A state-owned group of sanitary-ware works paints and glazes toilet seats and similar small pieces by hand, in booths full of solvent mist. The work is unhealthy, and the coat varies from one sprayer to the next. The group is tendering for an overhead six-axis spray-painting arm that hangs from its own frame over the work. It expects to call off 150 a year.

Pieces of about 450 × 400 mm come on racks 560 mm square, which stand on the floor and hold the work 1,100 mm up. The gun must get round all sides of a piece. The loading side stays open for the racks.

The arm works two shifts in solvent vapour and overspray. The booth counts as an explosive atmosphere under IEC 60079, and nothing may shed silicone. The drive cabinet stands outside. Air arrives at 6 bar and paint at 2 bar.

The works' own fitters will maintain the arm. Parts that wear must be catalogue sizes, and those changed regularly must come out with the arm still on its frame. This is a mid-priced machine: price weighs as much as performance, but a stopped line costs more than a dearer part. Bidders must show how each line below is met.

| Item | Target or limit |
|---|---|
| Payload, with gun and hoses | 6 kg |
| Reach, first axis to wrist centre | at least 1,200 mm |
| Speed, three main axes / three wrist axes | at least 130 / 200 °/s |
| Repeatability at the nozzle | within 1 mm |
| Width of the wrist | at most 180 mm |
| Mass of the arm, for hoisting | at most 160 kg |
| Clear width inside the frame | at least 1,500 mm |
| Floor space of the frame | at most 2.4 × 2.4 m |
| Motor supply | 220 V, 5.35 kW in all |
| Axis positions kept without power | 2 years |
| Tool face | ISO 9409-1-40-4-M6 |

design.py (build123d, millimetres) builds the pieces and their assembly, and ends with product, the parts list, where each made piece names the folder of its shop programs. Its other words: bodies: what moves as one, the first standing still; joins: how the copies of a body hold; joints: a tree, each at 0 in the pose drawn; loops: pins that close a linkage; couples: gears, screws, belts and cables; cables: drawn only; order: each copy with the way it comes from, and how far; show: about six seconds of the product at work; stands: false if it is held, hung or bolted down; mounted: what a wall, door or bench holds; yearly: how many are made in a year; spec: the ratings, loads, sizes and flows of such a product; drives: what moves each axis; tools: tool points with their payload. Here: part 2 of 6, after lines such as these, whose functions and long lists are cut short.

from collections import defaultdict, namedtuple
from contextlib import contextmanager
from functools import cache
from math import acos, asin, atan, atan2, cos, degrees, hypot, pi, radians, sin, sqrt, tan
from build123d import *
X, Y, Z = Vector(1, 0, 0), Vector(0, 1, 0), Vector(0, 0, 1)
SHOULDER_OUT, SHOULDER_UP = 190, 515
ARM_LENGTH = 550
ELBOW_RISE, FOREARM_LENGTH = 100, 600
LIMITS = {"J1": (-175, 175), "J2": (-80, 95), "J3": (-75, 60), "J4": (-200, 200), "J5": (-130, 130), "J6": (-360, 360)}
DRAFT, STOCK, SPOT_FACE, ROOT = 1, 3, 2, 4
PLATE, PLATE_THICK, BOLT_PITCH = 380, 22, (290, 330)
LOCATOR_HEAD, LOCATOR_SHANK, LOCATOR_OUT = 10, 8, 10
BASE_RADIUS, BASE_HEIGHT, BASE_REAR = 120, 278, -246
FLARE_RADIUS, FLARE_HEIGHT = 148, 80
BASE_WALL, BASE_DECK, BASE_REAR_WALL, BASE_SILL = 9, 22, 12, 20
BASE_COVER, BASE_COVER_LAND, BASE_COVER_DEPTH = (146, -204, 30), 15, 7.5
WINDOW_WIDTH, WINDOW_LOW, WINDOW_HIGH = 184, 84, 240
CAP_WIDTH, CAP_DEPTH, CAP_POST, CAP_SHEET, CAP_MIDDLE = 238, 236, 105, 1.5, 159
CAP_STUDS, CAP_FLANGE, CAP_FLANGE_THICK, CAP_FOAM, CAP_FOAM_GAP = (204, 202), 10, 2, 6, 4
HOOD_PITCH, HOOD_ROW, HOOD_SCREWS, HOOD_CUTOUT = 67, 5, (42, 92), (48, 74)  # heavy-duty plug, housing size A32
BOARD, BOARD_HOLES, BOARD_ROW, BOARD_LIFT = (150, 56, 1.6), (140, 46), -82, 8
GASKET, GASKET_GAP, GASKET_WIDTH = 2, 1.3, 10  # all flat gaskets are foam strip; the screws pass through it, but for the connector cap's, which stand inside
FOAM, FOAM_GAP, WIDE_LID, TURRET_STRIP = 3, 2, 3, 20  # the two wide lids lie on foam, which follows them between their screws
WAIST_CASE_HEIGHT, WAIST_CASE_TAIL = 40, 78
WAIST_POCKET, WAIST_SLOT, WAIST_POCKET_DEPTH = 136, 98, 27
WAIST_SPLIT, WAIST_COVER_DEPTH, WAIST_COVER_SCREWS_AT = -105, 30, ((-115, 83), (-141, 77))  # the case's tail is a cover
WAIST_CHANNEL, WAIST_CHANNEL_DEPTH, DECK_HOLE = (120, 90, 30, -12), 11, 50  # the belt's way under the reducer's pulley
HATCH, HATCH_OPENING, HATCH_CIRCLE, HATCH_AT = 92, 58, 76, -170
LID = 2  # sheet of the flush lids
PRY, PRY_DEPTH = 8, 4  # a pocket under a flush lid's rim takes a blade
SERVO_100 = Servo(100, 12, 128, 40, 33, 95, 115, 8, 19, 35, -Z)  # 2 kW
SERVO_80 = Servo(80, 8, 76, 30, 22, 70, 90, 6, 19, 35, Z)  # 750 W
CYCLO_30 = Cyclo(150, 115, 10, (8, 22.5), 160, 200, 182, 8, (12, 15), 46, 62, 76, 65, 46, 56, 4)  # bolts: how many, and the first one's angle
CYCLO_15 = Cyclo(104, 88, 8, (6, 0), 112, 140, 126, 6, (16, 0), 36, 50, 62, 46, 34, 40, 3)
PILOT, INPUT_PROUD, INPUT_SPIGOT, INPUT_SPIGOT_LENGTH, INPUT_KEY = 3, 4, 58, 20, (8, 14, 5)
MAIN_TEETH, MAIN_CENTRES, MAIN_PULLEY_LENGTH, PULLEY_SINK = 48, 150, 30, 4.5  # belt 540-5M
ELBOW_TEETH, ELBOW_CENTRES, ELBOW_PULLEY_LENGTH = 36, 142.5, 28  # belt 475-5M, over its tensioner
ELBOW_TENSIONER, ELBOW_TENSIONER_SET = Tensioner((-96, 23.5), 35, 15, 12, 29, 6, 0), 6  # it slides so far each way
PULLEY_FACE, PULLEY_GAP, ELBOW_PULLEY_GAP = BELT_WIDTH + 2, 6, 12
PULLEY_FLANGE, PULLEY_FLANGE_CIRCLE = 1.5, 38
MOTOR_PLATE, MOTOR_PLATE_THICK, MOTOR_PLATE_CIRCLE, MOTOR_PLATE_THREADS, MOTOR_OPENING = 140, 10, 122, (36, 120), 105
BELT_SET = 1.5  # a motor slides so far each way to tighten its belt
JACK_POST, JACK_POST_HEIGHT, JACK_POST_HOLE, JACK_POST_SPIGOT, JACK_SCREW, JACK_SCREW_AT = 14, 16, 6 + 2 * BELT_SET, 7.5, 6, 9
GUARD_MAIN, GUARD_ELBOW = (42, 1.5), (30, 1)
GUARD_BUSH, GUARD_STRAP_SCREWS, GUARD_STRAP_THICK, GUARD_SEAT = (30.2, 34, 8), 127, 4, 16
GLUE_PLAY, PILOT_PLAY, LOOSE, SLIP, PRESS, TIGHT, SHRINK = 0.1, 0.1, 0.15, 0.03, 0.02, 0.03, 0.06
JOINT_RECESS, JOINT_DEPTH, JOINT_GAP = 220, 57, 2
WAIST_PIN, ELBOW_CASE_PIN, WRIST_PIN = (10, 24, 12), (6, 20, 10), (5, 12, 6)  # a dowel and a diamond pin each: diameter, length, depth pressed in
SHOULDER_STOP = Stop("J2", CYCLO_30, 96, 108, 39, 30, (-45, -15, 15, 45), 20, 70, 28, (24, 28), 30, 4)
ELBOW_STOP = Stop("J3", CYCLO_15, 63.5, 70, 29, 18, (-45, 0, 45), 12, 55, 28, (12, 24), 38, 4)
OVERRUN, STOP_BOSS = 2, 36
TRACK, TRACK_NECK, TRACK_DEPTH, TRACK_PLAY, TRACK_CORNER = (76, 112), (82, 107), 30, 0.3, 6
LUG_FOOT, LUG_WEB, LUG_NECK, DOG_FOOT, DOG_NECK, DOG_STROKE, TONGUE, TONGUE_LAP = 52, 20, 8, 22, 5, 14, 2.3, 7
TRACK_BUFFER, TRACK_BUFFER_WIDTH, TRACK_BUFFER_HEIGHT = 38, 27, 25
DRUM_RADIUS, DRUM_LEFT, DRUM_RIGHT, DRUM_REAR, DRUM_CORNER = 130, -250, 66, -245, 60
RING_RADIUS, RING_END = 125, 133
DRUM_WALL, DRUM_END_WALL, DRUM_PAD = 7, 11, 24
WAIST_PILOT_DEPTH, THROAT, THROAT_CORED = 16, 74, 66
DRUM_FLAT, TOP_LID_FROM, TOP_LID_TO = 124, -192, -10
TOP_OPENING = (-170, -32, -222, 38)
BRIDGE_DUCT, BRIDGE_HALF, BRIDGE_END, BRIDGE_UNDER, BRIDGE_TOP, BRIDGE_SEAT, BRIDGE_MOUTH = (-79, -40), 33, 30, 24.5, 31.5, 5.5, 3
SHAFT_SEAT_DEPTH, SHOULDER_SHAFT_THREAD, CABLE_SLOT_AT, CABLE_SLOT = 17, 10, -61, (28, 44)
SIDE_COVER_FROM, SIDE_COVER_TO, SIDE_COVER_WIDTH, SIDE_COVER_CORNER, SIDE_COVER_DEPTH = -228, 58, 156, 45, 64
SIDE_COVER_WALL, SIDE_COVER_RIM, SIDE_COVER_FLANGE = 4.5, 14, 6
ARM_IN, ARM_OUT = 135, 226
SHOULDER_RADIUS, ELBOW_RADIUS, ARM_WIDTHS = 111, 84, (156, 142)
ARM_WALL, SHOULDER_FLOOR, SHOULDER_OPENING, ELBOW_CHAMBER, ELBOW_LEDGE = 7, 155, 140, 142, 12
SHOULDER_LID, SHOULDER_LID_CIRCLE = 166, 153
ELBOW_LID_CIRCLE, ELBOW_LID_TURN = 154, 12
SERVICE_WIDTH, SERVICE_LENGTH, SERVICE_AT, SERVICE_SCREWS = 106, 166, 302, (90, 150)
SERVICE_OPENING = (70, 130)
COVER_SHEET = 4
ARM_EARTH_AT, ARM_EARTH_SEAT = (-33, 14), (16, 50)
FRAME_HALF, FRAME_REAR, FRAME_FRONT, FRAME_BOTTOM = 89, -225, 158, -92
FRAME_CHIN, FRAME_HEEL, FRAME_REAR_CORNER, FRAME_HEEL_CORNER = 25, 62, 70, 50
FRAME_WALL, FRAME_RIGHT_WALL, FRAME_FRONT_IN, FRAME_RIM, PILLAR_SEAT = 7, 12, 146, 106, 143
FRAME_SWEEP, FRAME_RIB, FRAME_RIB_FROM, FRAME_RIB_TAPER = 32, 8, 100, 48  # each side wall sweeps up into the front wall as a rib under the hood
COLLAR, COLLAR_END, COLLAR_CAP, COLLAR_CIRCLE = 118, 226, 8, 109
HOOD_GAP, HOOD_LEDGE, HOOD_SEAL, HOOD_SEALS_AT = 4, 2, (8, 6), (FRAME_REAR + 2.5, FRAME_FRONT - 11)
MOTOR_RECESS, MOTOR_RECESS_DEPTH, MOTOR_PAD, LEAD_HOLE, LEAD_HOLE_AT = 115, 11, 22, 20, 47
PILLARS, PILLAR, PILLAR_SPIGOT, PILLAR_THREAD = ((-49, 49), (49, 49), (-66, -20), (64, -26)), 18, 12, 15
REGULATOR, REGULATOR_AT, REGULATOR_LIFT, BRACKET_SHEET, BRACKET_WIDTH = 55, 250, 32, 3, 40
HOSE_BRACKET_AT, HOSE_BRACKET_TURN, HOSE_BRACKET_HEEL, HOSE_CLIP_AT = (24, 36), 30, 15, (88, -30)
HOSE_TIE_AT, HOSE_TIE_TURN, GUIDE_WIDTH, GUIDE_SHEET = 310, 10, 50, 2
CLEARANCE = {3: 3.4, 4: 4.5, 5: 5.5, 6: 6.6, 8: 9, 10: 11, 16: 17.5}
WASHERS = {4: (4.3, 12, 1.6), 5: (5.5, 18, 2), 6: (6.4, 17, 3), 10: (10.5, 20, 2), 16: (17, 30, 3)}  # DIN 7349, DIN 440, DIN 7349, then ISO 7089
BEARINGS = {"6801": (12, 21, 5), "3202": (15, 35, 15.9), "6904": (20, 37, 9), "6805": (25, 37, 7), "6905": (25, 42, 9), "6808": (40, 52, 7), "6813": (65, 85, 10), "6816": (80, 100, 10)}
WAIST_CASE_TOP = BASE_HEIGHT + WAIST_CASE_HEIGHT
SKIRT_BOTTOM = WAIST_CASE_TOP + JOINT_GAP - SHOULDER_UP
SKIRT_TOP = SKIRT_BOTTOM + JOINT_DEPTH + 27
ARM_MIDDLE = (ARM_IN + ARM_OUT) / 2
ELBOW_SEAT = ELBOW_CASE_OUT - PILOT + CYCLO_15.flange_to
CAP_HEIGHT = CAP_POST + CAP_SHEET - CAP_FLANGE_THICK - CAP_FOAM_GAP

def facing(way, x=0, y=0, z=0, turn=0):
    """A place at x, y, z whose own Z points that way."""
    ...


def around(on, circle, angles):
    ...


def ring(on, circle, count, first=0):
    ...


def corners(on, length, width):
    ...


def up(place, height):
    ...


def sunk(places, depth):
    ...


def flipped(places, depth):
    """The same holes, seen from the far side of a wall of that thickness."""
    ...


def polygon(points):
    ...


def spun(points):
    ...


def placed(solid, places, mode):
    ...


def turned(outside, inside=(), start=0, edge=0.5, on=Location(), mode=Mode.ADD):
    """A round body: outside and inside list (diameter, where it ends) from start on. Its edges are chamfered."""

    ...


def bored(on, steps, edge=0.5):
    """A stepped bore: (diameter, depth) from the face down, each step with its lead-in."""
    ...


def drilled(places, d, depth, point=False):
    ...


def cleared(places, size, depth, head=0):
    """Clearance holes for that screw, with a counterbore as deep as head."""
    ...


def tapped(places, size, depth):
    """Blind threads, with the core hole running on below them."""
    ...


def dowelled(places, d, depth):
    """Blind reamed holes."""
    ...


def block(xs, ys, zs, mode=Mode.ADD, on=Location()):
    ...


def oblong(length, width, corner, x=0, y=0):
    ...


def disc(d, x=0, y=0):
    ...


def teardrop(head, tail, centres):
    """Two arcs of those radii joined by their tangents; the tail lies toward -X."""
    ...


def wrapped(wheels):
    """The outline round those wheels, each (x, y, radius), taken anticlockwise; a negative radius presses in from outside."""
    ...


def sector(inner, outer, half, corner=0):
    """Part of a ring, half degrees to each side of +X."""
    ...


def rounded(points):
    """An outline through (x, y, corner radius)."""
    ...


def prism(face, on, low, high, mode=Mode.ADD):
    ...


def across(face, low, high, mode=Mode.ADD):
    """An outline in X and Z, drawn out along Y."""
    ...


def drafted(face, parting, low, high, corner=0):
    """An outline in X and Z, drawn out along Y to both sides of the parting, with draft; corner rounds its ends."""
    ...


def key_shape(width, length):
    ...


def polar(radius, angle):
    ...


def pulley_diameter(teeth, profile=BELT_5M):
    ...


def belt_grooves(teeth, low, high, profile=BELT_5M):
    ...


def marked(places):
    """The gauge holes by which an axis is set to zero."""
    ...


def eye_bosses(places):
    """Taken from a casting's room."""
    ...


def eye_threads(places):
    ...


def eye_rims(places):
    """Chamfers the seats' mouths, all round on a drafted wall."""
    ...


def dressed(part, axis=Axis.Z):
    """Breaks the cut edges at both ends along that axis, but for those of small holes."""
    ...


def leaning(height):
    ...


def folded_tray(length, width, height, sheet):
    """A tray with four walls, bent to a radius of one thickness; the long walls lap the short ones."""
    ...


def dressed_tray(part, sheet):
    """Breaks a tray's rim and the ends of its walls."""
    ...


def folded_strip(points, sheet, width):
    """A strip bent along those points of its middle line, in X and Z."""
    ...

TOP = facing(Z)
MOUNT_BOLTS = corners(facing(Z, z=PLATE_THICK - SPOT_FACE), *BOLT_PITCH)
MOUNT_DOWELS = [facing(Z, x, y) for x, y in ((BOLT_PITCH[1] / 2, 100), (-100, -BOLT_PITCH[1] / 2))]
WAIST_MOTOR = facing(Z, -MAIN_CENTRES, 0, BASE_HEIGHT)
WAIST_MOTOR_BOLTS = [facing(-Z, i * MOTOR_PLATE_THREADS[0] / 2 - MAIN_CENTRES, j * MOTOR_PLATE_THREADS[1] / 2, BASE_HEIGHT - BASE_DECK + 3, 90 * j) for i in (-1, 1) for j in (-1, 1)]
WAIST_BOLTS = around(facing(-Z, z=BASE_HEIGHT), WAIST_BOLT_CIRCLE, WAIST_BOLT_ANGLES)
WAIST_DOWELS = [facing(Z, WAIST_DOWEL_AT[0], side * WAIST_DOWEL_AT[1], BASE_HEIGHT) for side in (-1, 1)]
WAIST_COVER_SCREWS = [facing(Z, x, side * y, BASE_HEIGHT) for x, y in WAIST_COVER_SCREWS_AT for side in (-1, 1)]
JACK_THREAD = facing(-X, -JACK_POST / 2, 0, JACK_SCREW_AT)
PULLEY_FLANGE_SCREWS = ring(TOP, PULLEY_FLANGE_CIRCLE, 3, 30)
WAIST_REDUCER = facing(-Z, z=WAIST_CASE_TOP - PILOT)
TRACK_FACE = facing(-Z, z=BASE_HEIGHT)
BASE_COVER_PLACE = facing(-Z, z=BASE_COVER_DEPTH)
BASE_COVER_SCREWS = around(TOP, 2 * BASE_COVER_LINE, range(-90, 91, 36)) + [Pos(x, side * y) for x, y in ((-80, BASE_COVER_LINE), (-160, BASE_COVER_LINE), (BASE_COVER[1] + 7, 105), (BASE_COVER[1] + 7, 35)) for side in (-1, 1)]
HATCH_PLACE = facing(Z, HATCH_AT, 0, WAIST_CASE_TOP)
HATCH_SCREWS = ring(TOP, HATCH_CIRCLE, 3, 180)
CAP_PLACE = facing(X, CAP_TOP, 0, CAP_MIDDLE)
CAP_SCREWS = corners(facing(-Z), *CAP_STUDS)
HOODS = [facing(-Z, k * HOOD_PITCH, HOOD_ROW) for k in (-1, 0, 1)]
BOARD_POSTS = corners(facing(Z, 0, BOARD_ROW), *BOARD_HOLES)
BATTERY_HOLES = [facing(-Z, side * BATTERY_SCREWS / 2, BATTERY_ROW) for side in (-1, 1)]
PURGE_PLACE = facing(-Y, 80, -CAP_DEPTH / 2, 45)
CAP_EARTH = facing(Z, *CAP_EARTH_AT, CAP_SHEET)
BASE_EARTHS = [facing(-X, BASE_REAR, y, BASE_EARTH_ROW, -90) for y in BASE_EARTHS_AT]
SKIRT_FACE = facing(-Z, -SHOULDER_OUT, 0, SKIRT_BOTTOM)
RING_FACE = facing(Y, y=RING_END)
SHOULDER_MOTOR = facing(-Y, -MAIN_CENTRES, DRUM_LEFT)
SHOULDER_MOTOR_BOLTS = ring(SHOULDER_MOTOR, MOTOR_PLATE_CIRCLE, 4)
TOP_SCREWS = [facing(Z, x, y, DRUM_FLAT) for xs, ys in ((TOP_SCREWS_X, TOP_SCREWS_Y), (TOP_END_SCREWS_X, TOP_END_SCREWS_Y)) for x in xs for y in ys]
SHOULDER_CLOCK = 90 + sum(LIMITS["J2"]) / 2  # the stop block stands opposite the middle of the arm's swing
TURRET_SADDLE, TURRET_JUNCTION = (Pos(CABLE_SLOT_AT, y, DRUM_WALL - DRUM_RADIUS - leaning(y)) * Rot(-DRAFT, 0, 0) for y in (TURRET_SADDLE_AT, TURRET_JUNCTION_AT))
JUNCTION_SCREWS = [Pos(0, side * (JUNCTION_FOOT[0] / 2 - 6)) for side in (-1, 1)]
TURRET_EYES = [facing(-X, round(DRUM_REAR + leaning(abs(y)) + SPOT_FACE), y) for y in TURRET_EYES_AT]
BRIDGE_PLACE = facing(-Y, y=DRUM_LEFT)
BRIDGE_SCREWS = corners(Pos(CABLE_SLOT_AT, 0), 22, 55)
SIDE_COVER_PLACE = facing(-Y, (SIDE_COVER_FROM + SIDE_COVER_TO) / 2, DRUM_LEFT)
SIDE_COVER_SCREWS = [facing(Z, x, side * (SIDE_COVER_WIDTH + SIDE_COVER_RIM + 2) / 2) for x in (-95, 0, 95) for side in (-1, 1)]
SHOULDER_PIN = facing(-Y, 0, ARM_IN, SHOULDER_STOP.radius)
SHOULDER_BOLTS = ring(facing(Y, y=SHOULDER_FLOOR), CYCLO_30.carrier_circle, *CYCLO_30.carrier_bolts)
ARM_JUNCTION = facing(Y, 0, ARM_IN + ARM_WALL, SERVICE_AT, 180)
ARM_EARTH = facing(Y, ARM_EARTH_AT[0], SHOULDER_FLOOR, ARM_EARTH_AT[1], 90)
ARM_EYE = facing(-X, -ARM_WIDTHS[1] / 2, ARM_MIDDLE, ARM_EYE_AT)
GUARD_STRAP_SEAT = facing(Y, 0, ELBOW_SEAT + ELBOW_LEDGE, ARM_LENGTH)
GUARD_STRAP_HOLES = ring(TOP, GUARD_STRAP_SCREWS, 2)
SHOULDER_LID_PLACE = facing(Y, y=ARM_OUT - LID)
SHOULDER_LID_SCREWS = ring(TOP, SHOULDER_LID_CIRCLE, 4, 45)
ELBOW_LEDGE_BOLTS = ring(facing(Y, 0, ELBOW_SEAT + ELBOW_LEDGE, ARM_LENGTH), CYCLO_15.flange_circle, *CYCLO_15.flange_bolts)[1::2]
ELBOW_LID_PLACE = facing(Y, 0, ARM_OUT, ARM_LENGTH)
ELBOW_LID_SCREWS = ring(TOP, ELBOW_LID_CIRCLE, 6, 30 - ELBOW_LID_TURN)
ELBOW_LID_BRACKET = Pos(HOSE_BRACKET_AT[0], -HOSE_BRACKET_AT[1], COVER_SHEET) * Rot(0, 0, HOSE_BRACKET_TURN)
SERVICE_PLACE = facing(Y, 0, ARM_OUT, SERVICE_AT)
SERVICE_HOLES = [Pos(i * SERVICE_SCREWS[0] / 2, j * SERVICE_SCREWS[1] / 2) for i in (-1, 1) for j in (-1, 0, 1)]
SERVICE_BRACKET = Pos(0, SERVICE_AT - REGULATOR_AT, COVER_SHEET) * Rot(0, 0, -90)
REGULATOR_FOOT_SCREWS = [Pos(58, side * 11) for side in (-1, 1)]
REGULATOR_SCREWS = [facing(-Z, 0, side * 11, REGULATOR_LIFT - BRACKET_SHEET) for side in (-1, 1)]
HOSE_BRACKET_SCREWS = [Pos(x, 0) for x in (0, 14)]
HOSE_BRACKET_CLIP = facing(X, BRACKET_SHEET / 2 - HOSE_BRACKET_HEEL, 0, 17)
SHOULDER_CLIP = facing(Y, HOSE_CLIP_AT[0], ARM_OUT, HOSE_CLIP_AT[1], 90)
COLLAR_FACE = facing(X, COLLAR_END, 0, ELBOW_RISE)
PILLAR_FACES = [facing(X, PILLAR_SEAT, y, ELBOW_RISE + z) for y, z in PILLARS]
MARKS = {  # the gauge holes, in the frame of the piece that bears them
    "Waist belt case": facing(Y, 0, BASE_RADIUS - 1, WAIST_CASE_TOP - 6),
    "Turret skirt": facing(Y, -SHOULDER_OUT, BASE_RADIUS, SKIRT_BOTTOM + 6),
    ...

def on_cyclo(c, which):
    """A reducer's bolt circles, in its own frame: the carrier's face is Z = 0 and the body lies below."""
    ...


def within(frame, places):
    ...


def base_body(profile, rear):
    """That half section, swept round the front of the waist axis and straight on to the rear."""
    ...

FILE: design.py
@cache
def base_skin():
    top, rear = BASE_HEIGHT + STOCK, BASE_REAR - 1
    with BuildPart() as part:
        waist = BASE_RADIUS + leaning(top - FLARE_HEIGHT)
        add(base_body([(0, -STOCK, 0), (FLARE_RADIUS + 1, -STOCK, 0), (FLARE_RADIUS, PLATE_THICK + 1, 0), (waist, FLARE_HEIGHT, 80), (BASE_RADIUS, top, 0), (0, top, 0)], rear - 10))
        across(polygon([(rear, top), (rear - leaning(top + STOCK), -STOCK), (rear - 20, -STOCK), (rear - 20, top)]), -PLATE, PLATE, Mode.SUBTRACT)
        with BuildSketch(Plane.XY.offset(-STOCK)):
            RectangleRounded(PLATE, PLATE, 12)
        extrude(amount=PLATE_THICK + STOCK, taper=DRAFT)
    return part.part


@cache
def base_room():
    top, inner = BASE_HEIGHT - BASE_DECK + 1, BASE_RADIUS - BASE_WALL
    with BuildPart() as part:
        waist, flare = inner + leaning(top - FLARE_HEIGHT), FLARE_RADIUS - 2 * BASE_WALL
        add(base_body([(0, -STOCK, 0), (flare + 1, -STOCK, 0), (flare, PLATE_THICK + 12, 20), (waist, FLARE_HEIGHT, 80), (inner, top, 8), (0, top, 0)], BASE_REAR + BASE_REAR_WALL))
        fillet([edge for edge in part.faces().sort_by(Axis.X)[0].edges() if edge.center().Z > 0], ROOT)
        block((BASE_REAR, -PLATE / 2), (-PLATE, PLATE), (-STOCK, BASE_SILL), Mode.SUBTRACT)
        prism(oblong(WINDOW_WIDTH, WINDOW_HIGH - WINDOW_LOW, 20, 0, (WINDOW_LOW + WINDOW_HIGH) / 2), facing(X, BASE_REAR), -10, BASE_REAR_WALL + 5)
    return part.part


def base_cover_outline(grown=0):
    half, rear, corner = BASE_COVER[0] + grown, BASE_COVER[1] - grown, BASE_COVER[2] + grown
    face = Face(Wire([Edge.make_three_point_arc((0, -half), (half, 0), (0, half)), *Wire.make_polygon([(0, half), (rear, half), (rear, -half), (0, -half)], close=False).edges()]))
    return face.fillet_2d(corner, [v for v in face.vertices() if v.X < -1])


MOTOR_RECESS_OUTLINE = key_shape(MOTOR_PLATE, MOTOR_PLATE + 2 * BELT_SET)


def motor_seat(on):
    """The recess in which a motor plate slides, with the opening that the motor passes through."""
    prism(MOTOR_RECESS_OUTLINE, on, -MOTOR_PLATE_THICK, 0, Mode.SUBTRACT)
    prism(oblong(MOTOR_OPENING, MOTOR_OPENING, 12), on, -DRUM_PAD - 1, 0, Mode.SUBTRACT)


@cache
def make_base():
    with BuildPart() as part:
        add(base_skin())
        add(base_room(), mode=Mode.SUBTRACT)
        block((BASE_REAR, PLATE), (-PLATE, PLATE), (0, BASE_HEIGHT), Mode.INTERSECT)
        motor_seat(WAIST_MOTOR)
        drilled(WAIST_MOTOR_BOLTS, 6 + 2 * BELT_SET, BASE_DECK)
        prism(oblong(*WAIST_CHANNEL), TOP, BASE_HEIGHT - WAIST_CHANNEL_DEPTH, BASE_HEIGHT, Mode.SUBTRACT)
        bored(facing(Z, z=BASE_HEIGHT - WAIST_CHANNEL_DEPTH), [(DECK_HOLE, BASE_DECK)], 1)
        tapped(WAIST_COVER_SCREWS, 4, 10)
        cleared(sunk(WAIST_BOLTS, -BASE_DECK), 10, BASE_DECK)
        drilled(sunk(WAIST_BOLTS, -BASE_DECK - 5) + sunk(WAIST_MOTOR_BOLTS, -8), 22, 8)
        drilled(WAIST_DOWELS, WAIST_PIN[0] - PRESS, BASE_DECK)
        cleared(MOUNT_BOLTS, 16, PLATE_THICK)
        drilled(sunk(MOUNT_BOLTS, -SPOT_FACE), WASHERS[16][1] + 2, SPOT_FACE)
        dowelled(flipped(MOUNT_DOWELS, 0), LOCATOR_HEAD, LOCATOR_OUT + 1)  # the floor shuts the locating pin in
        cleared(flipped(MOUNT_DOWELS, 0), 6, PLATE_THICK)
        tapped(sunk(within(CAP_PLACE, CAP_SCREWS), CAP_POST + CAP_SHEET), 5, 8)
        drilled(BASE_EARTHS, 5, BASE_REAR_WALL + 1)
        prism(base_cover_outline(0.5), TOP, 0, BASE_COVER_DEPTH, Mode.SUBTRACT)
        tapped(within(BASE_COVER_PLACE, BASE_COVER_SCREWS), 4, 8.5)
    return part.part


def belt_pocket(on, head, slot, centres, depth):
    """The room of a belt: round at the reducer, a slot out to the motor."""
    prism(disc(head), on, -depth, 0, Mode.SUBTRACT)
    prism(key_shape(slot, centres + slot).moved(Pos(-centres / 2, 0)), on, -depth, 0, Mode.SUBTRACT)


TRACK_OUTLINE = sector(*TRACK, DOG_FOOT + TRACK_BUFFER, TRACK_CORNER)
TRACK_SLOT = sector(*TRACK_NECK, DOG_NECK + DOG_STROKE, 3.5)
WAIST_CASE_OUTLINE = teardrop(BASE_RADIUS - 1, WAIST_CASE_TAIL, MAIN_CENTRES)
WAIST_COVER_ROOM = key_shape(MOTOR_PLATE, MOTOR_PLATE + MAIN_CENTRES).moved(Pos(-MAIN_CENTRES / 2, 0))


@cache
def make_waist_belt_case():
    """Carries the reducer, and is open toward the motor, so that the belt goes in and out while it stays bolted down."""
    with BuildPart() as part:
        prism(WAIST_CASE_OUTLINE, TOP, BASE_HEIGHT, WAIST_CASE_TOP)
        split(bisect_by=Plane.YZ.offset(WAIST_SPLIT))
        belt_pocket(facing(-Z, z=BASE_HEIGHT), WAIST_POCKET, WAIST_SLOT, MAIN_CENTRES, WAIST_POCKET_DEPTH)
        bored(facing(Z, z=WAIST_CASE_TOP), [(CYCLO_30.carrier + PILOT_PLAY, PILOT), (CYCLO_30.shaft + 9, WAIST_CASE_HEIGHT)])
        cleared(flipped(within(WAIST_REDUCER, on_cyclo(CYCLO_30, "carrier")), 0), 10, WAIST_CASE_HEIGHT)
        tapped(WAIST_BOLTS, 10, 20)
        dowelled(flipped(WAIST_DOWELS, 0), WAIST_PIN[0], 13)
        prism(TRACK_OUTLINE, TRACK_FACE, -TRACK_DEPTH, 0, Mode.SUBTRACT)
        prism(TRACK_SLOT, TRACK_FACE, -WAIST_CASE_HEIGHT, 0, Mode.SUBTRACT)
        marked([MARKS["Waist belt case"]])
    return part.part


@cache
def make_waist_belt_cover():
    """Slides off to the rear, and lays bare the motor's pulley, both spans of the belt and the jack screws."""
    with BuildPart() as part:
        prism(WAIST_CASE_OUTLINE, TOP, BASE_HEIGHT, WAIST_CASE_TOP)
        split(bisect_by=Plane.YZ.offset(WAIST_SPLIT), keep=Keep.BOTTOM)
        prism(WAIST_COVER_ROOM, TOP, BASE_HEIGHT, BASE_HEIGHT + WAIST_COVER_DEPTH, Mode.SUBTRACT)
        bored(HATCH_PLACE, [(HATCH + 1, LID), (HATCH_OPENING, WAIST_CASE_HEIGHT)], 0)
        drilled(within(HATCH_PLACE, HATCH_SCREWS), 4, WAIST_CASE_HEIGHT - WAIST_COVER_DEPTH)
        drilled(around(HATCH_PLACE, HATCH + 2, [120]), PRY, PRY_DEPTH)
        cleared(sunk(WAIST_COVER_SCREWS, -WAIST_CASE_HEIGHT), 4, WAIST_CASE_HEIGHT, 8)
    return part.part


def lid(face, thick, screws, size):
    prism(face, TOP, 0, thick)
    cleared(sunk(screws, -thick), size, thick)


@cache
def make_base_cover():
    """Shuts the purged base from below, sunk clear of the mounting face."""
    with BuildPart() as part:
        lid(base_cover_outline(), WIDE_LID, BASE_COVER_SCREWS, 4)
    return part.part


@cache
def make_base_gasket():
    with BuildPart() as part:
        lid(base_cover_outline(), FOAM, BASE_COVER_SCREWS, 4)
        prism(base_cover_outline(-BASE_COVER_LAND), TOP, 0, FOAM, Mode.SUBTRACT)
    return part.part


@cache
def make_waist_hatch():
    with BuildPart() as part:
        lid(disc(HATCH), LID, HATCH_SCREWS, 4)
    return part.part


@cache
def make_connector_cap(as_cut=False):
    with BuildPart() as part:
        folded_tray(CAP_WIDTH, CAP_DEPTH, CAP_HEIGHT, CAP_SHEET)
        if not as_cut:
            dressed_tray(part, CAP_SHEET)
        prism(oblong(*HOOD_CUTOUT, 3), HOODS, -CAP_SHEET, 0, Mode.SUBTRACT)
        cleared([screw for hood in HOODS for screw in corners(hood, *HOOD_SCREWS)] + BATTERY_HOLES, 4, CAP_SHEET)
        cleared([*CAP_SCREWS, CAP_EARTH], 5, CAP_SHEET)
        drilled(flipped(BOARD_POSTS, 0), 4.2, CAP_SHEET)
        drilled([PURGE_PLACE], 14.5, CAP_SHEET)
    return part.part


def cap_rim(thick):
    prism(oblong(CAP_WIDTH, CAP_DEPTH, 1), TOP, 0, thick)
    prism(oblong(CAP_WIDTH - 2 * CAP_FLANGE, CAP_DEPTH - 2 * CAP_FLANGE, 3), TOP, 0, thick, Mode.SUBTRACT)


@cache
def make_cap_flange():
    """Lies on a flat table while the cap's four walls are welded to it, and to each other."""
    with BuildPart() as part:
        cap_rim(CAP_FLANGE_THICK)
        dressed(part)
    return part.part


@cache
def make_cap_gasket():
    """The posts let the flange squeeze it by a third."""
    with BuildPart() as part:
        cap_rim(CAP_FOAM)
    return part.part


@cache
def make_encoder_board():
    with BuildPart() as part:
        with BuildSketch():
            Rectangle(*BOARD[:2])
            with GridLocations(*BOARD_HOLES, 2, 2):
                Circle(1.6, mode=Mode.SUBTRACT)
        extrude(amount=BOARD[2])
    return part.part


# ======== Parts that the main drives share, all ========


@cache
def make_motor_plate():
    """The motor bears on Z = 0; the belt runs above. The shoulder clamps it through the wide holes, the waist by the threads."""
    with BuildPart() as part:
        turned([(MOTOR_PLATE - LOOSE, MOTOR_PLATE_THICK)], [(SERVO_100.spigot, MOTOR_PLATE_THICK)])
        top = Pos(0, 0, MOTOR_PLATE_THICK)
        drilled(ring(top, SERVO_100.circle, 4, 45), SERVO_100.bolt, MOTOR_PLATE_THICK)
        drilled(ring(top, MOTOR_PLATE_CIRCLE, 4), 6 + 2 * BELT_SET, MOTOR_PLATE_THICK)
        drilled(corners(top, *MOTOR_PLATE_THREADS), 6, MOTOR_PLATE_THICK)
    return part.part


@cache
def make_jack_post():
    """Its screw points along +X, and slides a motor to tighten its belt."""
    with BuildPart() as part:
        turned([(JACK_POST_HOLE - GLUE_PLAY, 0), (JACK_POST, JACK_POST_HEIGHT)], start=-JACK_POST_SPIGOT)
        drilled([JACK_THREAD], JACK_SCREW, JACK_POST)
    return part.part


def pulley_flange(teeth, shaft):
    """It is screwed on after the belt, which so slides onto the teeth without being forced over a rim."""
    lid(disc(round(pulley_diameter(teeth) + 5)), PULLEY_FLANGE, PULLEY_FLANGE_SCREWS, 4)
    prism(disc(shaft + 0.3), TOP, 0, PULLEY_FLANGE, Mode.SUBTRACT)


@cache
def make_motor_pulley_flange():
    with BuildPart() as part:
        pulley_flange(MAIN_TEETH, SERVO_100.shaft)
    return part.part


@cache
def make_jack_pulley_flange():
    with BuildPart() as part:
        pulley_flange(ELBOW_TEETH, BEARINGS["6904"][0])
    return part.part


def hollow_pulley(teeth, length, c, sink=0):
    """Its teeth start at Z = 0; the recess at the far end goes over the reducer's input.

    Turned from a stock pulley for 25 mm belts, whose face is 30.5 long; behind the belt its teeth are turned off."""
    turned([(pulley_diameter(teeth), PULLEY_FACE), (c.shaft + 5, length)], [(c.bore, length - PILOT), (c.shaft, length)])
    belt_grooves(teeth, 0, PULLEY_FACE)
    cleared(ring(facing(-Z), c.shaft_circle, 4, 45), c.shaft_bolt, length, sink)


@cache
def make_main_pulley():
    with BuildPart() as part:
        hollow_pulley(MAIN_TEETH, MAIN_PULLEY_LENGTH, CYCLO_30, PULLEY_SINK)
    return part.part


@cache
def make_elbow_pulley():
    with BuildPart() as part:
        hollow_pulley(ELBOW_TEETH, ELBOW_PULLEY_LENGTH, CYCLO_15)
    return part.part


def guard_tube(size, length):
    turned([(size[0], length)], [(size[0] - 2 * size[1], length)], edge=0)


THROAT_AT = WAIST_CASE_TOP + JOINT_GAP + JOINT_DEPTH + WAIST_PILOT_DEPTH
GUARD_CUP_ROOF = THROAT_AT + INPUT_SPIGOT_LENGTH
WAIST_GUARD_FROM = BASE_HEIGHT + PULLEY_GAP - 1
SHOULDER_GUARD_FROM = DRUM_LEFT - BRIDGE_UNDER - BRIDGE_SEAT + 0.5
ELBOW_GUARD_FROM = FRAME_HALF - FRAME_RIGHT_WALL


@cache
def make_waist_guard():
    with BuildPart() as part:
        guard_tube(GUARD_MAIN, GUARD_CUP_ROOF + GUARD_SEAT - WAIST_GUARD_FROM)
    return part.part


@cache
def make_guard_cup():
    """Sits in the turret's throat and covers the reducer's input. The waist guard hangs in it, and leaves the belt's way under the pulley free."""
    top = GUARD_CUP_ROOF + GUARD_SEAT
    with BuildPart() as part:
        turned([(THROAT + 6, THROAT_AT), (THROAT - GLUE_PLAY, GUARD_CUP_ROOF + 4), (GUARD_MAIN[0] + 8, top)], [(THROAT - 6, GUARD_CUP_ROOF), (GUARD_MAIN[0] + GLUE_PLAY, top)], THROAT_AT - 1.5, 0.4)
    return part.part


@cache
def make_shoulder_guard():
    with BuildPart() as part:
        guard_tube(GUARD_MAIN, SHOULDER_FLOOR + 2 - SHOULDER_GUARD_FROM)
    return part.part


@cache
def make_elbow_guard():
    with BuildPart() as part:
        guard_tube(GUARD_ELBOW, ELBOW_SEAT + ELBOW_LEDGE + WASHERS[4][2] + GUARD_STRAP_THICK - ELBOW_GUARD_FROM)
    return part.part


@cache
def make_guard_strap():
    """The elbow guard is bonded in it, and is drawn out with it from under the elbow lid."""
    end, middle = GUARD_STRAP_SCREWS / 2, GUARD_ELBOW[0] / 2 + 5
    with BuildPart() as part:
        prism(wrapped([(end, 0, 6.5), (0, 0, middle), (-end, 0, 6.5), (0, 0, middle)]), TOP, 0, GUARD_STRAP_THICK)
        prism(disc(GUARD_ELBOW[0] + 2 * GLUE_PLAY), TOP, 0, GUARD_STRAP_THICK, Mode.SUBTRACT)
        cleared(sunk(GUARD_STRAP_HOLES, -GUARD_STRAP_THICK), 4, GUARD_STRAP_THICK)
    return part.part


# ======== End stops, all ========


def stop_half(s):
    """Degrees from a block's middle to its ends: the pin meets a buffer just past the axis's limit."""
    low, high = LIMITS[s.axis]
    return 180 - (high - low) / 2 - OVERRUN - s.buffer_arc - degrees(asin(s.pin / 2 / s.radius))


def stop_screws(s):
    return around(Pos(0, 0, s.web), s.reducer.flange_circle, s.screws)


def stop_step(s):
    """In front of this X the elbow's block is cut down for its screws' heads."""
    return stop_screws(s)[0].position.X - s.reducer.flange_bolt - 1


def stop_buffers(s):
    return [Rot(0, 0, side * stop_half(s)) * facing(Y * side, s.radius, 0, s.height - s.buffer[1] / 2) for side in (-1, 1)]


def stop_block(s):
    prism(sector(s.reducer.case / 2 + 0.5, s.outer, stop_half(s)), TOP, 0, s.height)
    tapped(stop_buffers(s), s.stud, 2 * s.stud + 1.5)

@cache
def make_shoulder_stop():
    """Its screws are sunk, so that its ends back the buffers at full height just beyond the outer two."""
    s, head = SHOULDER_STOP, SHOULDER_STOP.height - SHOULDER_STOP.web
    with BuildPart() as part:
        stop_block(s)
        cleared(sunk(stop_screws(s), -head), s.reducer.flange_bolt, s.height, head)
    return part.part


@cache
def make_elbow_stop():
    s = ELBOW_STOP
    with BuildPart() as part:
        stop_block(s)
        block((stop_step(s), s.outer), (-s.outer, s.outer), (s.web, s.height), Mode.SUBTRACT)
        cleared(stop_screws(s), s.reducer.flange_bolt, s.web)
    return part.part


LUG_HEIGHT = CYCLO_30.flange_from - PILOT - JOINT_GAP
LUG_SCREWS = around(Pos(0, 0, LUG_WEB), CYCLO_30.flange_circle, SHOULDER_STOP.screws)
LUG_STEPS = ((LUG_FOOT, LUG_WEB), (LUG_NECK, LUG_HEIGHT - TONGUE_LAP - 1), (TONGUE, LUG_HEIGHT))
DOG_STEPS = ((DOG_FOOT, TRACK_DEPTH - TRACK_PLAY), (DOG_NECK, WAIST_CASE_HEIGHT + 1), (TONGUE, WAIST_CASE_HEIGHT + JOINT_GAP + TONGUE_LAP))


@cache
def make_waist_lug():
    """Four of the reducer's flange screws hold it, as they hold the shoulder's block."""
    with BuildPart() as part:
        for half, top in LUG_STEPS:
            prism(sector(CYCLO_30.case / 2 + 0.5, SHOULDER_STOP.outer, half), TOP, 0, top)
        cleared(LUG_SCREWS, CYCLO_30.flange_bolt, LUG_WEB)
    return part.part


@cache
def make_waist_dog():
    """Its foot is wider than its neck, and stays under the track's roof on both sides through the whole stroke."""
    with BuildPart() as part:
        for (half, top), (inner, outer) in zip(DOG_STEPS, (TRACK, TRACK_NECK, TRACK_NECK)):
            prism(sector(inner + TRACK_PLAY, outer - TRACK_PLAY, half, 3 * (half > TONGUE)), TOP, 0, top)
    return part.part


@cache
def make_track_buffer():
    """A straight block, drawn bent as it lies in the track."""
    middle = sum(TRACK) / 2
    with BuildPart() as part:
        prism(sector(middle - TRACK_BUFFER_WIDTH / 2, middle + TRACK_BUFFER_WIDTH / 2, TRACK_BUFFER / 2, 4), TOP, 0, TRACK_BUFFER_HEIGHT)
    return part.part


@cache
def make_buffer(s):
    """A straight block between two steel plates, drawn bent as it lies round the reducer. The pin meets the plate at its free end."""
    width, height = s.buffer
    with BuildPart() as part:
        prism(sector(s.radius - width / 2, s.radius + width / 2, s.buffer_arc / 2), facing(-Y, -s.radius, turn=s.buffer_arc / 2), -height / 2, height / 2)
        shank(s.stud, 2 * s.stud)
    return part.part


# ======== Turret ========


def drum_outline(inset=0, top=DRUM_RADIUS):
    """Round about the shoulder axis in front, square behind."""
    radius, rear = DRUM_RADIUS - inset, DRUM_REAR + inset
    high = min(radius, top)
    brow = Vector(sqrt(radius**2 - high**2), high)
    face = Face(Wire([Edge.make_three_point_arc((0, -radius), (radius, 0), brow), *Wire.make_polygon([brow, (rear, high), (rear, -radius), (0, -radius)], close=False).edges()]))
    for z, corner in ((high, DRUM_CORNER - inset), (-radius, 30 - inset)):
        face = face.fillet_2d(corner, [min(face.vertices(), key=lambda v: hypot(v.X - rear, v.Y - z))])
    return face


def skirt(bottom):
    add(spun([(0, bottom), (BASE_RADIUS, bottom), (BASE_RADIUS, SKIRT_TOP - 12), (BASE_RADIUS - 6, SKIRT_TOP - 6), (0, SKIRT_TOP + 4)]).moved(Pos(-SHOULDER_OUT, 0, 0)))


@cache
def turret_skin():
    with BuildPart() as part:
        add(drafted(drum_outline(), 0, DRUM_LEFT - STOCK, DRUM_RIGHT))
        ring_length = RING_END + STOCK - DRUM_RIGHT
        placed(spun([(0, -1), (RING_RADIUS, -1), (RING_RADIUS, 0), (RING_RADIUS - leaning(ring_length), ring_length), (0, ring_length)]), facing(Y, y=DRUM_RIGHT), Mode.ADD)
        skirt(SKIRT_BOTTOM - STOCK)
    return part.part


TURRET_WINDOWS = (oblong(MOTOR_OPENING - 2 * STOCK, MOTOR_OPENING - 2 * STOCK, 12, -MAIN_CENTRES), disc(BEARINGS["6813"][1] - 6 - 2 * STOCK))


@cache
def turret_room():
    left, right = DRUM_LEFT + DRUM_END_WALL, DRUM_RIGHT - DRUM_END_WALL
    with BuildPart() as foot:
        skirt(SKIRT_BOTTOM)
    with BuildPart() as part:
        add(drafted(drum_outline(DRUM_WALL, DRUM_FLAT - 10), 0, left, right, ROOT))
        add(foot.part, mode=Mode.SUBTRACT)
        across(teardrop(CYCLO_30.shaft / 2 + 22, MOTOR_PLATE / 2 + 8, MAIN_CENTRES), left - 1, DRUM_LEFT + DRUM_PAD, Mode.SUBTRACT)
        eye_bosses(TURRET_EYES)
        for face in TURRET_WINDOWS:
            across(face, DRUM_LEFT - STOCK, DRUM_LEFT + DRUM_PAD)
        x0, x1, y0, y1 = TOP_OPENING
        prism(oblong(x1 - x0, y1 - y0, 15, (x0 + x1) / 2, (y0 + y1) / 2), TOP, DRUM_FLAT - 25, DRUM_RADIUS + 1)
        seat = JOINT_DEPTH - STOCK
        turned([(CYCLO_30.case - 2 * STOCK, -seat)], start=right - RING_END - 1, edge=0, on=RING_FACE)
        turned([(THROAT_CORED, -seat - WAIST_PILOT_DEPTH), (CYCLO_30.case - 2 * STOCK, -seat)], start=-JOINT_DEPTH - 35, edge=0, on=SKIRT_FACE)
        prism(disc(JOINT_RECESS - 2 * STOCK), [RING_FACE, SKIRT_FACE], -seat, STOCK + 1)
    return part.part


def reducer_seat(on, pilot_depth):
    """The recess in which a large reducer's case is bolted."""
    bored(on, [(JOINT_RECESS, JOINT_DEPTH), (CYCLO_30.case + PILOT_PLAY, JOINT_DEPTH + pilot_depth)])
    return ring(up(on, -JOINT_DEPTH), CYCLO_30.flange_circle, *CYCLO_30.flange_bolts)


@cache
def make_turret():
    with BuildPart() as part:
        add(turret_skin())
        add(turret_room(), mode=Mode.SUBTRACT)
        block((-400, 400), (DRUM_LEFT, RING_END), (SKIRT_BOTTOM, 400), Mode.INTERSECT)
        block((-400, TOP_LID_TO + 1), (-400, 400), (DRUM_FLAT, 400), Mode.SUBTRACT)
        drilled(TOP_SCREWS, 4, 14)
        eye_threads(TURRET_EYES)
        eye_rims(TURRET_EYES)
        drilled(sunk(within(TURRET_JUNCTION, JUNCTION_SCREWS), -1), 4, DRUM_WALL + 2)
        # waist
        tapped(reducer_seat(SKIRT_FACE, WAIST_PILOT_DEPTH), 8, 16)
        bored(up(SKIRT_FACE, -JOINT_DEPTH - WAIST_PILOT_DEPTH), [(THROAT, INPUT_SPIGOT_LENGTH)])
        # shoulder
        drilled(reducer_seat(RING_FACE * Rot(0, 0, SHOULDER_CLOCK), 23), 8, 23)
        marked([MARKS["Turret skirt"], MARKS["Turret ring"]])
        # belt side
        motor_seat(SHOULDER_MOTOR)
        drilled(SHOULDER_MOTOR_BOLTS, 6, DRUM_PAD + 1)
        bored(facing(-Y, y=DRUM_LEFT), [(BEARINGS["6813"][1] - PRESS, SHAFT_SEAT_DEPTH), (BEARINGS["6813"][1] - 6, DRUM_PAD + 1)])
        prism(oblong(*CABLE_SLOT, 10), facing(-Y, CABLE_SLOT_AT, DRUM_LEFT), -DRUM_PAD - 1, 0, Mode.SUBTRACT)
        drilled(within(SIDE_COVER_PLACE, SIDE_COVER_SCREWS), 5, DRUM_END_WALL + 1)
        tapped(within(BRIDGE_PLACE, BRIDGE_SCREWS), 4, 11)
    return part.part


@cache
def make_turret_lid():
    with BuildPart() as part:
        left, right = DRUM_LEFT + 2, DRUM_RIGHT - 2
        lid(oblong(TOP_LID_TO - TOP_LID_FROM, right - left, 3, (TOP_LID_FROM + TOP_LID_TO) / 2, (left + right) / 2), WIDE_LID, sunk(TOP_SCREWS, DRUM_FLAT), 4)
        dressed(part)
    return part.part


@cache
def make_turret_gasket():
    with BuildPart() as part:
        x0, x1, y0, y1 = TOP_OPENING
        lid(oblong(x1 - x0 + 2 * TURRET_STRIP, y1 - y0 + 2 * TURRET_STRIP, 3, (x0 + x1) / 2, (y0 + y1) / 2), FOAM, sunk(TOP_SCREWS, DRUM_FLAT), 4)
        prism(oblong(x1 - x0, y1 - y0, 15, (x0 + x1) / 2, (y0 + y1) / 2), TOP, 0, FOAM, Mode.SUBTRACT)
    return part.part


@cache
def side_cover_skin():
    length, raw = SIDE_COVER_TO - SIDE_COVER_FROM, Pos(0, 0, -2)
    with BuildPart() as part:
        extrude(oblong(length, SIDE_COVER_WIDTH, SIDE_COVER_CORNER).moved(raw), SIDE_COVER_DEPTH + 2, taper=2)
        fillet(part.faces().sort_by(Axis.Z)[-1].edges(), 6)
        extrude(oblong(length + 8, SIDE_COVER_WIDTH + 2 * SIDE_COVER_RIM, SIDE_COVER_CORNER + 4).moved(raw), SIDE_COVER_FLANGE + 2, taper=2)
        fillet(part.faces().filter_by(Plane.XY).sort_by(Axis.Z)[1].inner_wires()[0].edges(), 2)
    return part.part


@cache
def side_cover_room():
    length, wall = SIDE_COVER_TO - SIDE_COVER_FROM, SIDE_COVER_WALL
    with BuildPart() as part:
        extrude(oblong(length - 2 * wall, SIDE_COVER_WIDTH - 2 * wall, SIDE_COVER_CORNER - wall).moved(Pos(0, 0, -2)), SIDE_COVER_DEPTH - wall + 2, taper=2)
        fillet(part.faces().sort_by(Axis.Z)[-1].edges(), 3)
    return part.part


@cache
def make_shoulder_belt_cover():
    with BuildPart() as part:
        add(side_cover_skin())
        add(side_cover_room(), mode=Mode.SUBTRACT)
        split(bisect_by=Plane.XY)
        cleared(sunk(SIDE_COVER_SCREWS, -SIDE_COVER_FLANGE), 5, SIDE_COVER_FLANGE)
    return part.part


SHOULDER_SHAFT_FROM = DRUM_LEFT + SHAFT_SEAT_DEPTH - BEARINGS["6813"][2] - PILOT
SHOULDER_SHAFT_LENGTH = ARM_IN + PILOT - CYCLO_30.length - 1 - SHOULDER_SHAFT_FROM
SHOULDER_KEY_SLOT = key_shape(INPUT_KEY[0], 2 * INPUT_KEY[1] + 2), Plane((CYCLO_30.shaft / 2 + 2.5, 0, SHOULDER_SHAFT_LENGTH), x_dir=Z, z_dir=X).location


@cache
def make_shoulder_shaft():
    """Brings the drive from the belt across the turret to the reducer; its socket is shrunk on the input, over that one's key."""
    with BuildPart() as part:
        end = SHOULDER_SHAFT_LENGTH
        turned([(CYCLO_30.shaft - LOOSE, PILOT), (CYCLO_30.shaft, 25), (CYCLO_30.shaft + 5, end)], [(CYCLO_30.bore, end - INPUT_SPIGOT_LENGTH + 1), (INPUT_SPIGOT - SHRINK, end)])
        tapped(ring(facing(-Z), CYCLO_30.shaft_circle, 4, 45), CYCLO_30.shaft_bolt, SHOULDER_SHAFT_THREAD)
        prism(*SHOULDER_KEY_SLOT, -8, 0, Mode.SUBTRACT)
    return part.part


@cache
def make_cable_bridge():
    """Leads the harness from the turret's slot over the pulley, and is the bush of the guard tube's free end. Z = 0 is the turret's wall."""
    (rear, front), tube = BRIDGE_DUCT, GUARD_MAIN[0]
    with BuildPart() as part:
        prism(oblong(front - rear, 2 * BRIDGE_HALF, 4, (rear + front) / 2), TOP, 0, BRIDGE_UNDER)
        prism(rounded([(rear, -BRIDGE_HALF, 4), (BRIDGE_END, -BRIDGE_HALF, 28), (BRIDGE_END, BRIDGE_HALF, 28), (rear, BRIDGE_HALF, 4)]), TOP, BRIDGE_UNDER, BRIDGE_TOP)
        prism(oblong(*CABLE_SLOT, 10, CABLE_SLOT_AT), TOP, 0, BRIDGE_TOP, Mode.SUBTRACT)
        chamfer(part.faces().sort_by(Axis.Z)[-1].inner_wires()[0].edges(), BRIDGE_MOUTH)
        bored(facing(-Z, z=BRIDGE_UNDER), [(tube + 0.2, BRIDGE_SEAT)])
        bored(Pos(0, 0, BRIDGE_TOP), [(tube - 2 * GUARD_MAIN[1], BRIDGE_TOP - BRIDGE_UNDER)], 1)
        cleared(sunk(BRIDGE_SCREWS, -BRIDGE_TOP), 4, BRIDGE_TOP)
    return part.part


# ======== Upper arm ========


def arm_outline(inset=0):
    with BuildSketch() as sketch:
        Circle(SHOULDER_RADIUS - inset)
        with Locations((0, ARM_LENGTH)):
            Circle(ELBOW_RADIUS - inset)
        low, high = (width / 2 - inset for width in ARM_WIDTHS)
        Polygon((low, 0), (high, ARM_LENGTH), (-high, ARM_LENGTH), (-low, 0), align=None)
        fillet([v for v in sketch.vertices() if 20 < v.Y < ARM_LENGTH - 20 and abs(v.X) > 20], 10 + inset)
    return sketch.sketch.face()


@cache
def arm_skin():
    return drafted(arm_outline(), ARM_MIDDLE, ARM_IN - 2, ARM_OUT + 2)


@cache
def arm_room():
    with BuildPart() as part:
        add(drafted(arm_outline(ARM_WALL), ARM_MIDDLE, ARM_IN + ARM_WALL, ARM_OUT - ARM_WALL, ROOT))
        across(disc(2 * ELBOW_RADIUS - 4, 0, ARM_LENGTH), ARM_IN, ARM_OUT, Mode.SUBTRACT)
        across(teardrop(CYCLO_30.carrier / 2 + ARM_WALL, STOP_BOSS / 2 + 1, SHOULDER_STOP.radius).rotate(Axis.Z, -90), ARM_IN, SHOULDER_FLOOR + 2, Mode.SUBTRACT)
        prism(disc(STOP_BOSS), SHOULDER_PIN, SHOULDER_STOP.pin_out - SHOULDER_STOP.pin_length, 0, Mode.SUBTRACT)
        across(disc(SHOULDER_LID + 6), ARM_OUT - 12, ARM_OUT, Mode.SUBTRACT)
        eye_bosses([ARM_EYE])
        across(disc(SHOULDER_OPENING), ARM_MIDDLE, ARM_OUT + 3)
        across(oblong(*SERVICE_OPENING, 15, 0, SERVICE_AT), ARM_MIDDLE, ARM_OUT + 3)
        seat, chamber = ELBOW_SEAT - ARM_OUT, ELBOW_CHAMBER - 5
        turned([(chamber, seat - 2), (CYCLO_15.case - 5, seat + ELBOW_LEDGE + 2), (chamber, 3)], start=ARM_IN - ARM_OUT - 3, edge=0, on=ELBOW_LID_PLACE)
        prism(oblong(56, 24, 6, 0, ARM_OUT - ARM_WALL - 12.5), TOP, ARM_LENGTH - ELBOW_RADIUS - 10, ARM_LENGTH - 40)
    return part.part


ARM_EARTH_OUTLINE = key_shape(*ARM_EARTH_SEAT).moved(Pos((ARM_EARTH_SEAT[1] - ARM_EARTH_SEAT[0]) / 2, 0))


@cache
def make_upper_arm():
    with BuildPart() as part:
        add(arm_skin())
        add(arm_room(), mode=Mode.SUBTRACT)
        block((-200, 200), (ARM_IN, ARM_OUT), (-200, 800), Mode.INTERSECT)
        # shoulder
        bored(facing(-Y, y=ARM_IN), [(CYCLO_30.carrier + PILOT_PLAY, PILOT), (CYCLO_30.shaft + 5, PILOT + INPUT_PROUD + 1), (GUARD_MAIN[0] + GLUE_PLAY, 30)])
        cleared(SHOULDER_BOLTS, 10, SHOULDER_FLOOR - ARM_IN)
        drilled(sunk(SHOULDER_BOLTS, -SPOT_FACE), WASHERS[10][1] + 2, SPOT_FACE)
        drilled([SHOULDER_PIN], SHOULDER_STOP.pin - TIGHT, SHOULDER_STOP.pin_length - SHOULDER_STOP.pin_out)
        bored(facing(Y, y=ARM_OUT), [(SHOULDER_LID + 1, LID)], 0)
        drilled(within(SHOULDER_LID_PLACE, SHOULDER_LID_SCREWS), 4, 11)
        drilled(around(facing(Y, y=ARM_OUT), SHOULDER_LID + 2, [90]), PRY, PRY_DEPTH)
        drilled([SHOULDER_CLIP], 5, ARM_WALL + 1)
        prism(ARM_EARTH_OUTLINE, ARM_EARTH, 0, SPOT_FACE, Mode.SUBTRACT)
        tapped([ARM_EARTH], 5, 8.5)
        # beam
        eye_threads([ARM_EYE])
        drilled(within(ARM_JUNCTION, JUNCTION_SCREWS), 4, ARM_WALL)
        drilled(within(SERVICE_PLACE, SERVICE_HOLES), 4, ARM_WALL + 1)
        marked([MARKS["Arm shoulder"], MARKS["Arm elbow"]])
        # elbow
        bored(facing(-Y, 0, ARM_IN, ARM_LENGTH), [(ELBOW_CHAMBER, ELBOW_SEAT - ARM_IN), (CYCLO_15.case + PILOT_PLAY, ELBOW_SEAT + ELBOW_LEDGE + 3 - ARM_IN)])
        bored(ELBOW_LID_PLACE, [(ELBOW_CHAMBER, ARM_OUT - ELBOW_SEAT - ELBOW_LEDGE)])
        cleared(ELBOW_LEDGE_BOLTS, 6, ELBOW_LEDGE)
        drilled(within(GUARD_STRAP_SEAT, GUARD_STRAP_HOLES), 4, ELBOW_LEDGE)
        tapped(within(ELBOW_LID_PLACE, ELBOW_LID_SCREWS), 4, 9)
    return part.part


@cache
def make_shoulder_lid():
    with BuildPart() as part:
        lid(disc(SHOULDER_LID), LID, SHOULDER_LID_SCREWS, 4)
    return part.part


@cache
def make_elbow_lid():
    with BuildPart() as part:
        lid(disc(2 * ELBOW_RADIUS), COVER_SHEET, ELBOW_LID_SCREWS, 4)
        drilled(within(ELBOW_LID_BRACKET, HOSE_BRACKET_SCREWS), 4, COVER_SHEET)
    return part.part


@cache
def make_elbow_gasket():
    with BuildPart() as part:
        lid(disc(ELBOW_LID_CIRCLE + GASKET_WIDTH), GASKET, ELBOW_LID_SCREWS, 4)
        prism(disc(ELBOW_LID_CIRCLE - GASKET_WIDTH), TOP, 0, GASKET, Mode.SUBTRACT)
    return part.part


@cache
def make_service_plate():
    with BuildPart() as part:
        lid(oblong(SERVICE_WIDTH, SERVICE_LENGTH, 5), COVER_SHEET, SERVICE_HOLES, 4)
        drilled(within(SERVICE_BRACKET, REGULATOR_FOOT_SCREWS), 4, COVER_SHEET)
    return part.part


@cache
def make_service_gasket():
    with BuildPart() as part:
        length, width = SERVICE_SCREWS
        lid(oblong(length + GASKET_WIDTH, width + GASKET_WIDTH, 1), GASKET, SERVICE_HOLES, 4)
        prism(oblong(length - GASKET_WIDTH, width - GASKET_WIDTH, 1), TOP, 0, GASKET, Mode.SUBTRACT)
    return part.part


REGULATOR_STRIP = [(68, BRACKET_SHEET / 2), (42, BRACKET_SHEET / 2), (42, REGULATOR_LIFT - BRACKET_SHEET / 2), (-14, REGULATOR_LIFT - BRACKET_SHEET / 2)]
HOSE_STRIP = [(22, BRACKET_SHEET / 2), (-HOSE_BRACKET_HEEL, BRACKET_SHEET / 2), (-HOSE_BRACKET_HEEL, 26)]
GUIDE_STRIP = [(-12, GUIDE_SHEET / 2), (14, GUIDE_SHEET / 2), (Vector(14, GUIDE_SHEET / 2) + polar(42, radians(30)))]
HOSE_STRIP_WIDTH = 22


@cache
def make_regulator_bracket():
    with BuildPart() as part:
        folded_strip(REGULATOR_STRIP, BRACKET_SHEET, BRACKET_WIDTH)
        cleared(sunk(REGULATOR_FOOT_SCREWS, -BRACKET_SHEET) + REGULATOR_SCREWS, 4, BRACKET_SHEET)
    return part.part


@cache
def make_hose_bracket():
    with BuildPart() as part:
        folded_strip(HOSE_STRIP, BRACKET_SHEET, HOSE_STRIP_WIDTH)
        cleared(sunk(HOSE_BRACKET_SCREWS, -BRACKET_SHEET), 4, BRACKET_SHEET)
        cleared([HOSE_BRACKET_CLIP], 5, BRACKET_SHEET)
    return part.part


@cache
def make_hose_guide():
    """Strapped to the forearm; lifts the hoses clear of the wrist."""
    with BuildPart() as part:
        folded_strip(GUIDE_STRIP, GUIDE_SHEET, GUIDE_WIDTH)
    return part.part


# ======== Elbow ========


def frame_outline(inset, front, top):
    slope = atan((FRAME_CHIN - FRAME_BOTTOM) / (FRAME_FRONT - FRAME_HEEL))
    rear, bottom = FRAME_REAR + inset, FRAME_BOTTOM + inset
    heel = FRAME_HEEL - inset * tan(slope / 2)
    return rounded([(rear, top, 0), (rear, bottom, FRAME_REAR_CORNER - inset), (heel, bottom, FRAME_HEEL_CORNER - inset), (front, bottom + (front - heel) * tan(slope), 10), (front, top, 0)])


FRAME_TOP = ELBOW_RISE + FRAME_HALF
TENSIONER_SLOT = key_shape(CLEARANCE[6], CLEARANCE[6] + 2 * ELBOW_TENSIONER_SET).rotate(Axis.Z, 90)


@cache
def frame_skin():
    raw = FRAME_HALF + 2
    with BuildPart() as crown:
        with BuildSketch(Plane.YZ):
            Polygon((-raw, 2 * FRAME_BOTTOM), (raw, 2 * FRAME_BOTTOM), (raw, ELBOW_RISE + HOOD_LEDGE), (0, ELBOW_RISE + 8), (-raw, ELBOW_RISE + HOOD_LEDGE), align=None)
            with Locations((0, ELBOW_RISE)):
                Circle(FRAME_HALF - HOOD_GAP)
        extrude(amount=300, both=True)
    with BuildPart() as part:
        add(drafted(frame_outline(0, FRAME_FRONT, FRAME_TOP + 10), 0, -raw - 1, raw + 1))
        add(crown.part, mode=Mode.INTERSECT)
        turned([(COLLAR, STOCK)], start=FRAME_FRONT_IN - COLLAR_END, edge=0, on=COLLAR_FACE)
    return part.part


def frame_mouth(top):
    """The opening under the hood, seen from the side."""
    rear, front = FRAME_REAR + FRAME_WALL + 4, FRAME_FRONT_IN - 3
    return rounded([(rear, top, ROOT), (rear, FRAME_RIM, ROOT), (front, FRAME_RIM, FRAME_SWEEP), (front, top, ROOT)])


@cache
def frame_room():
    rib_inside = FRAME_HALF - HOOD_GAP - FRAME_RIB
    with BuildPart() as part:
        add(drafted(frame_outline(FRAME_WALL, FRAME_FRONT_IN, FRAME_TOP + 10), 0, -FRAME_HALF + FRAME_WALL + 1, FRAME_HALF - FRAME_RIGHT_WALL, ROOT))
        with BuildSketch(Plane(facing(X, FRAME_RIB_FROM, 0, ELBOW_RISE))):  # the ribs follow the hood, and run out downward into the walls
            Rectangle(2 * FRAME_HALF, 2 * (FRAME_RIM + FRAME_SWEEP + ROOT - ELBOW_RISE))
            Circle(rib_inside, mode=Mode.SUBTRACT)
            Polygon((-rib_inside, 0), (-FRAME_HALF, -FRAME_RIB_TAPER), (FRAME_HALF, -FRAME_RIB_TAPER), (rib_inside, 0), align=None, mode=Mode.SUBTRACT)
        extrude(amount=FRAME_FRONT - FRAME_RIB_FROM, mode=Mode.SUBTRACT)
        across(frame_mouth(FRAME_TOP + 8), -FRAME_HALF - 3, FRAME_HALF + 3)
        across(disc(MOTOR_RECESS + 14, -ELBOW_CENTRES), -FRAME_HALF, -FRAME_HALF + MOTOR_PAD, Mode.SUBTRACT)
        across(disc(SERVO_80.spigot - 2 * STOCK, -ELBOW_CENTRES), -FRAME_HALF - 2, -FRAME_HALF + MOTOR_PAD)
        turned([(PILLAR + 1, 10)], start=-2, edge=0, on=PILLAR_FACES, mode=Mode.SUBTRACT)
        turned([(BEARINGS["6816"][1] - 11, STOCK + 1)], start=PILLAR_SEAT - COLLAR_END - 3, edge=0, on=COLLAR_FACE)
    return part.part
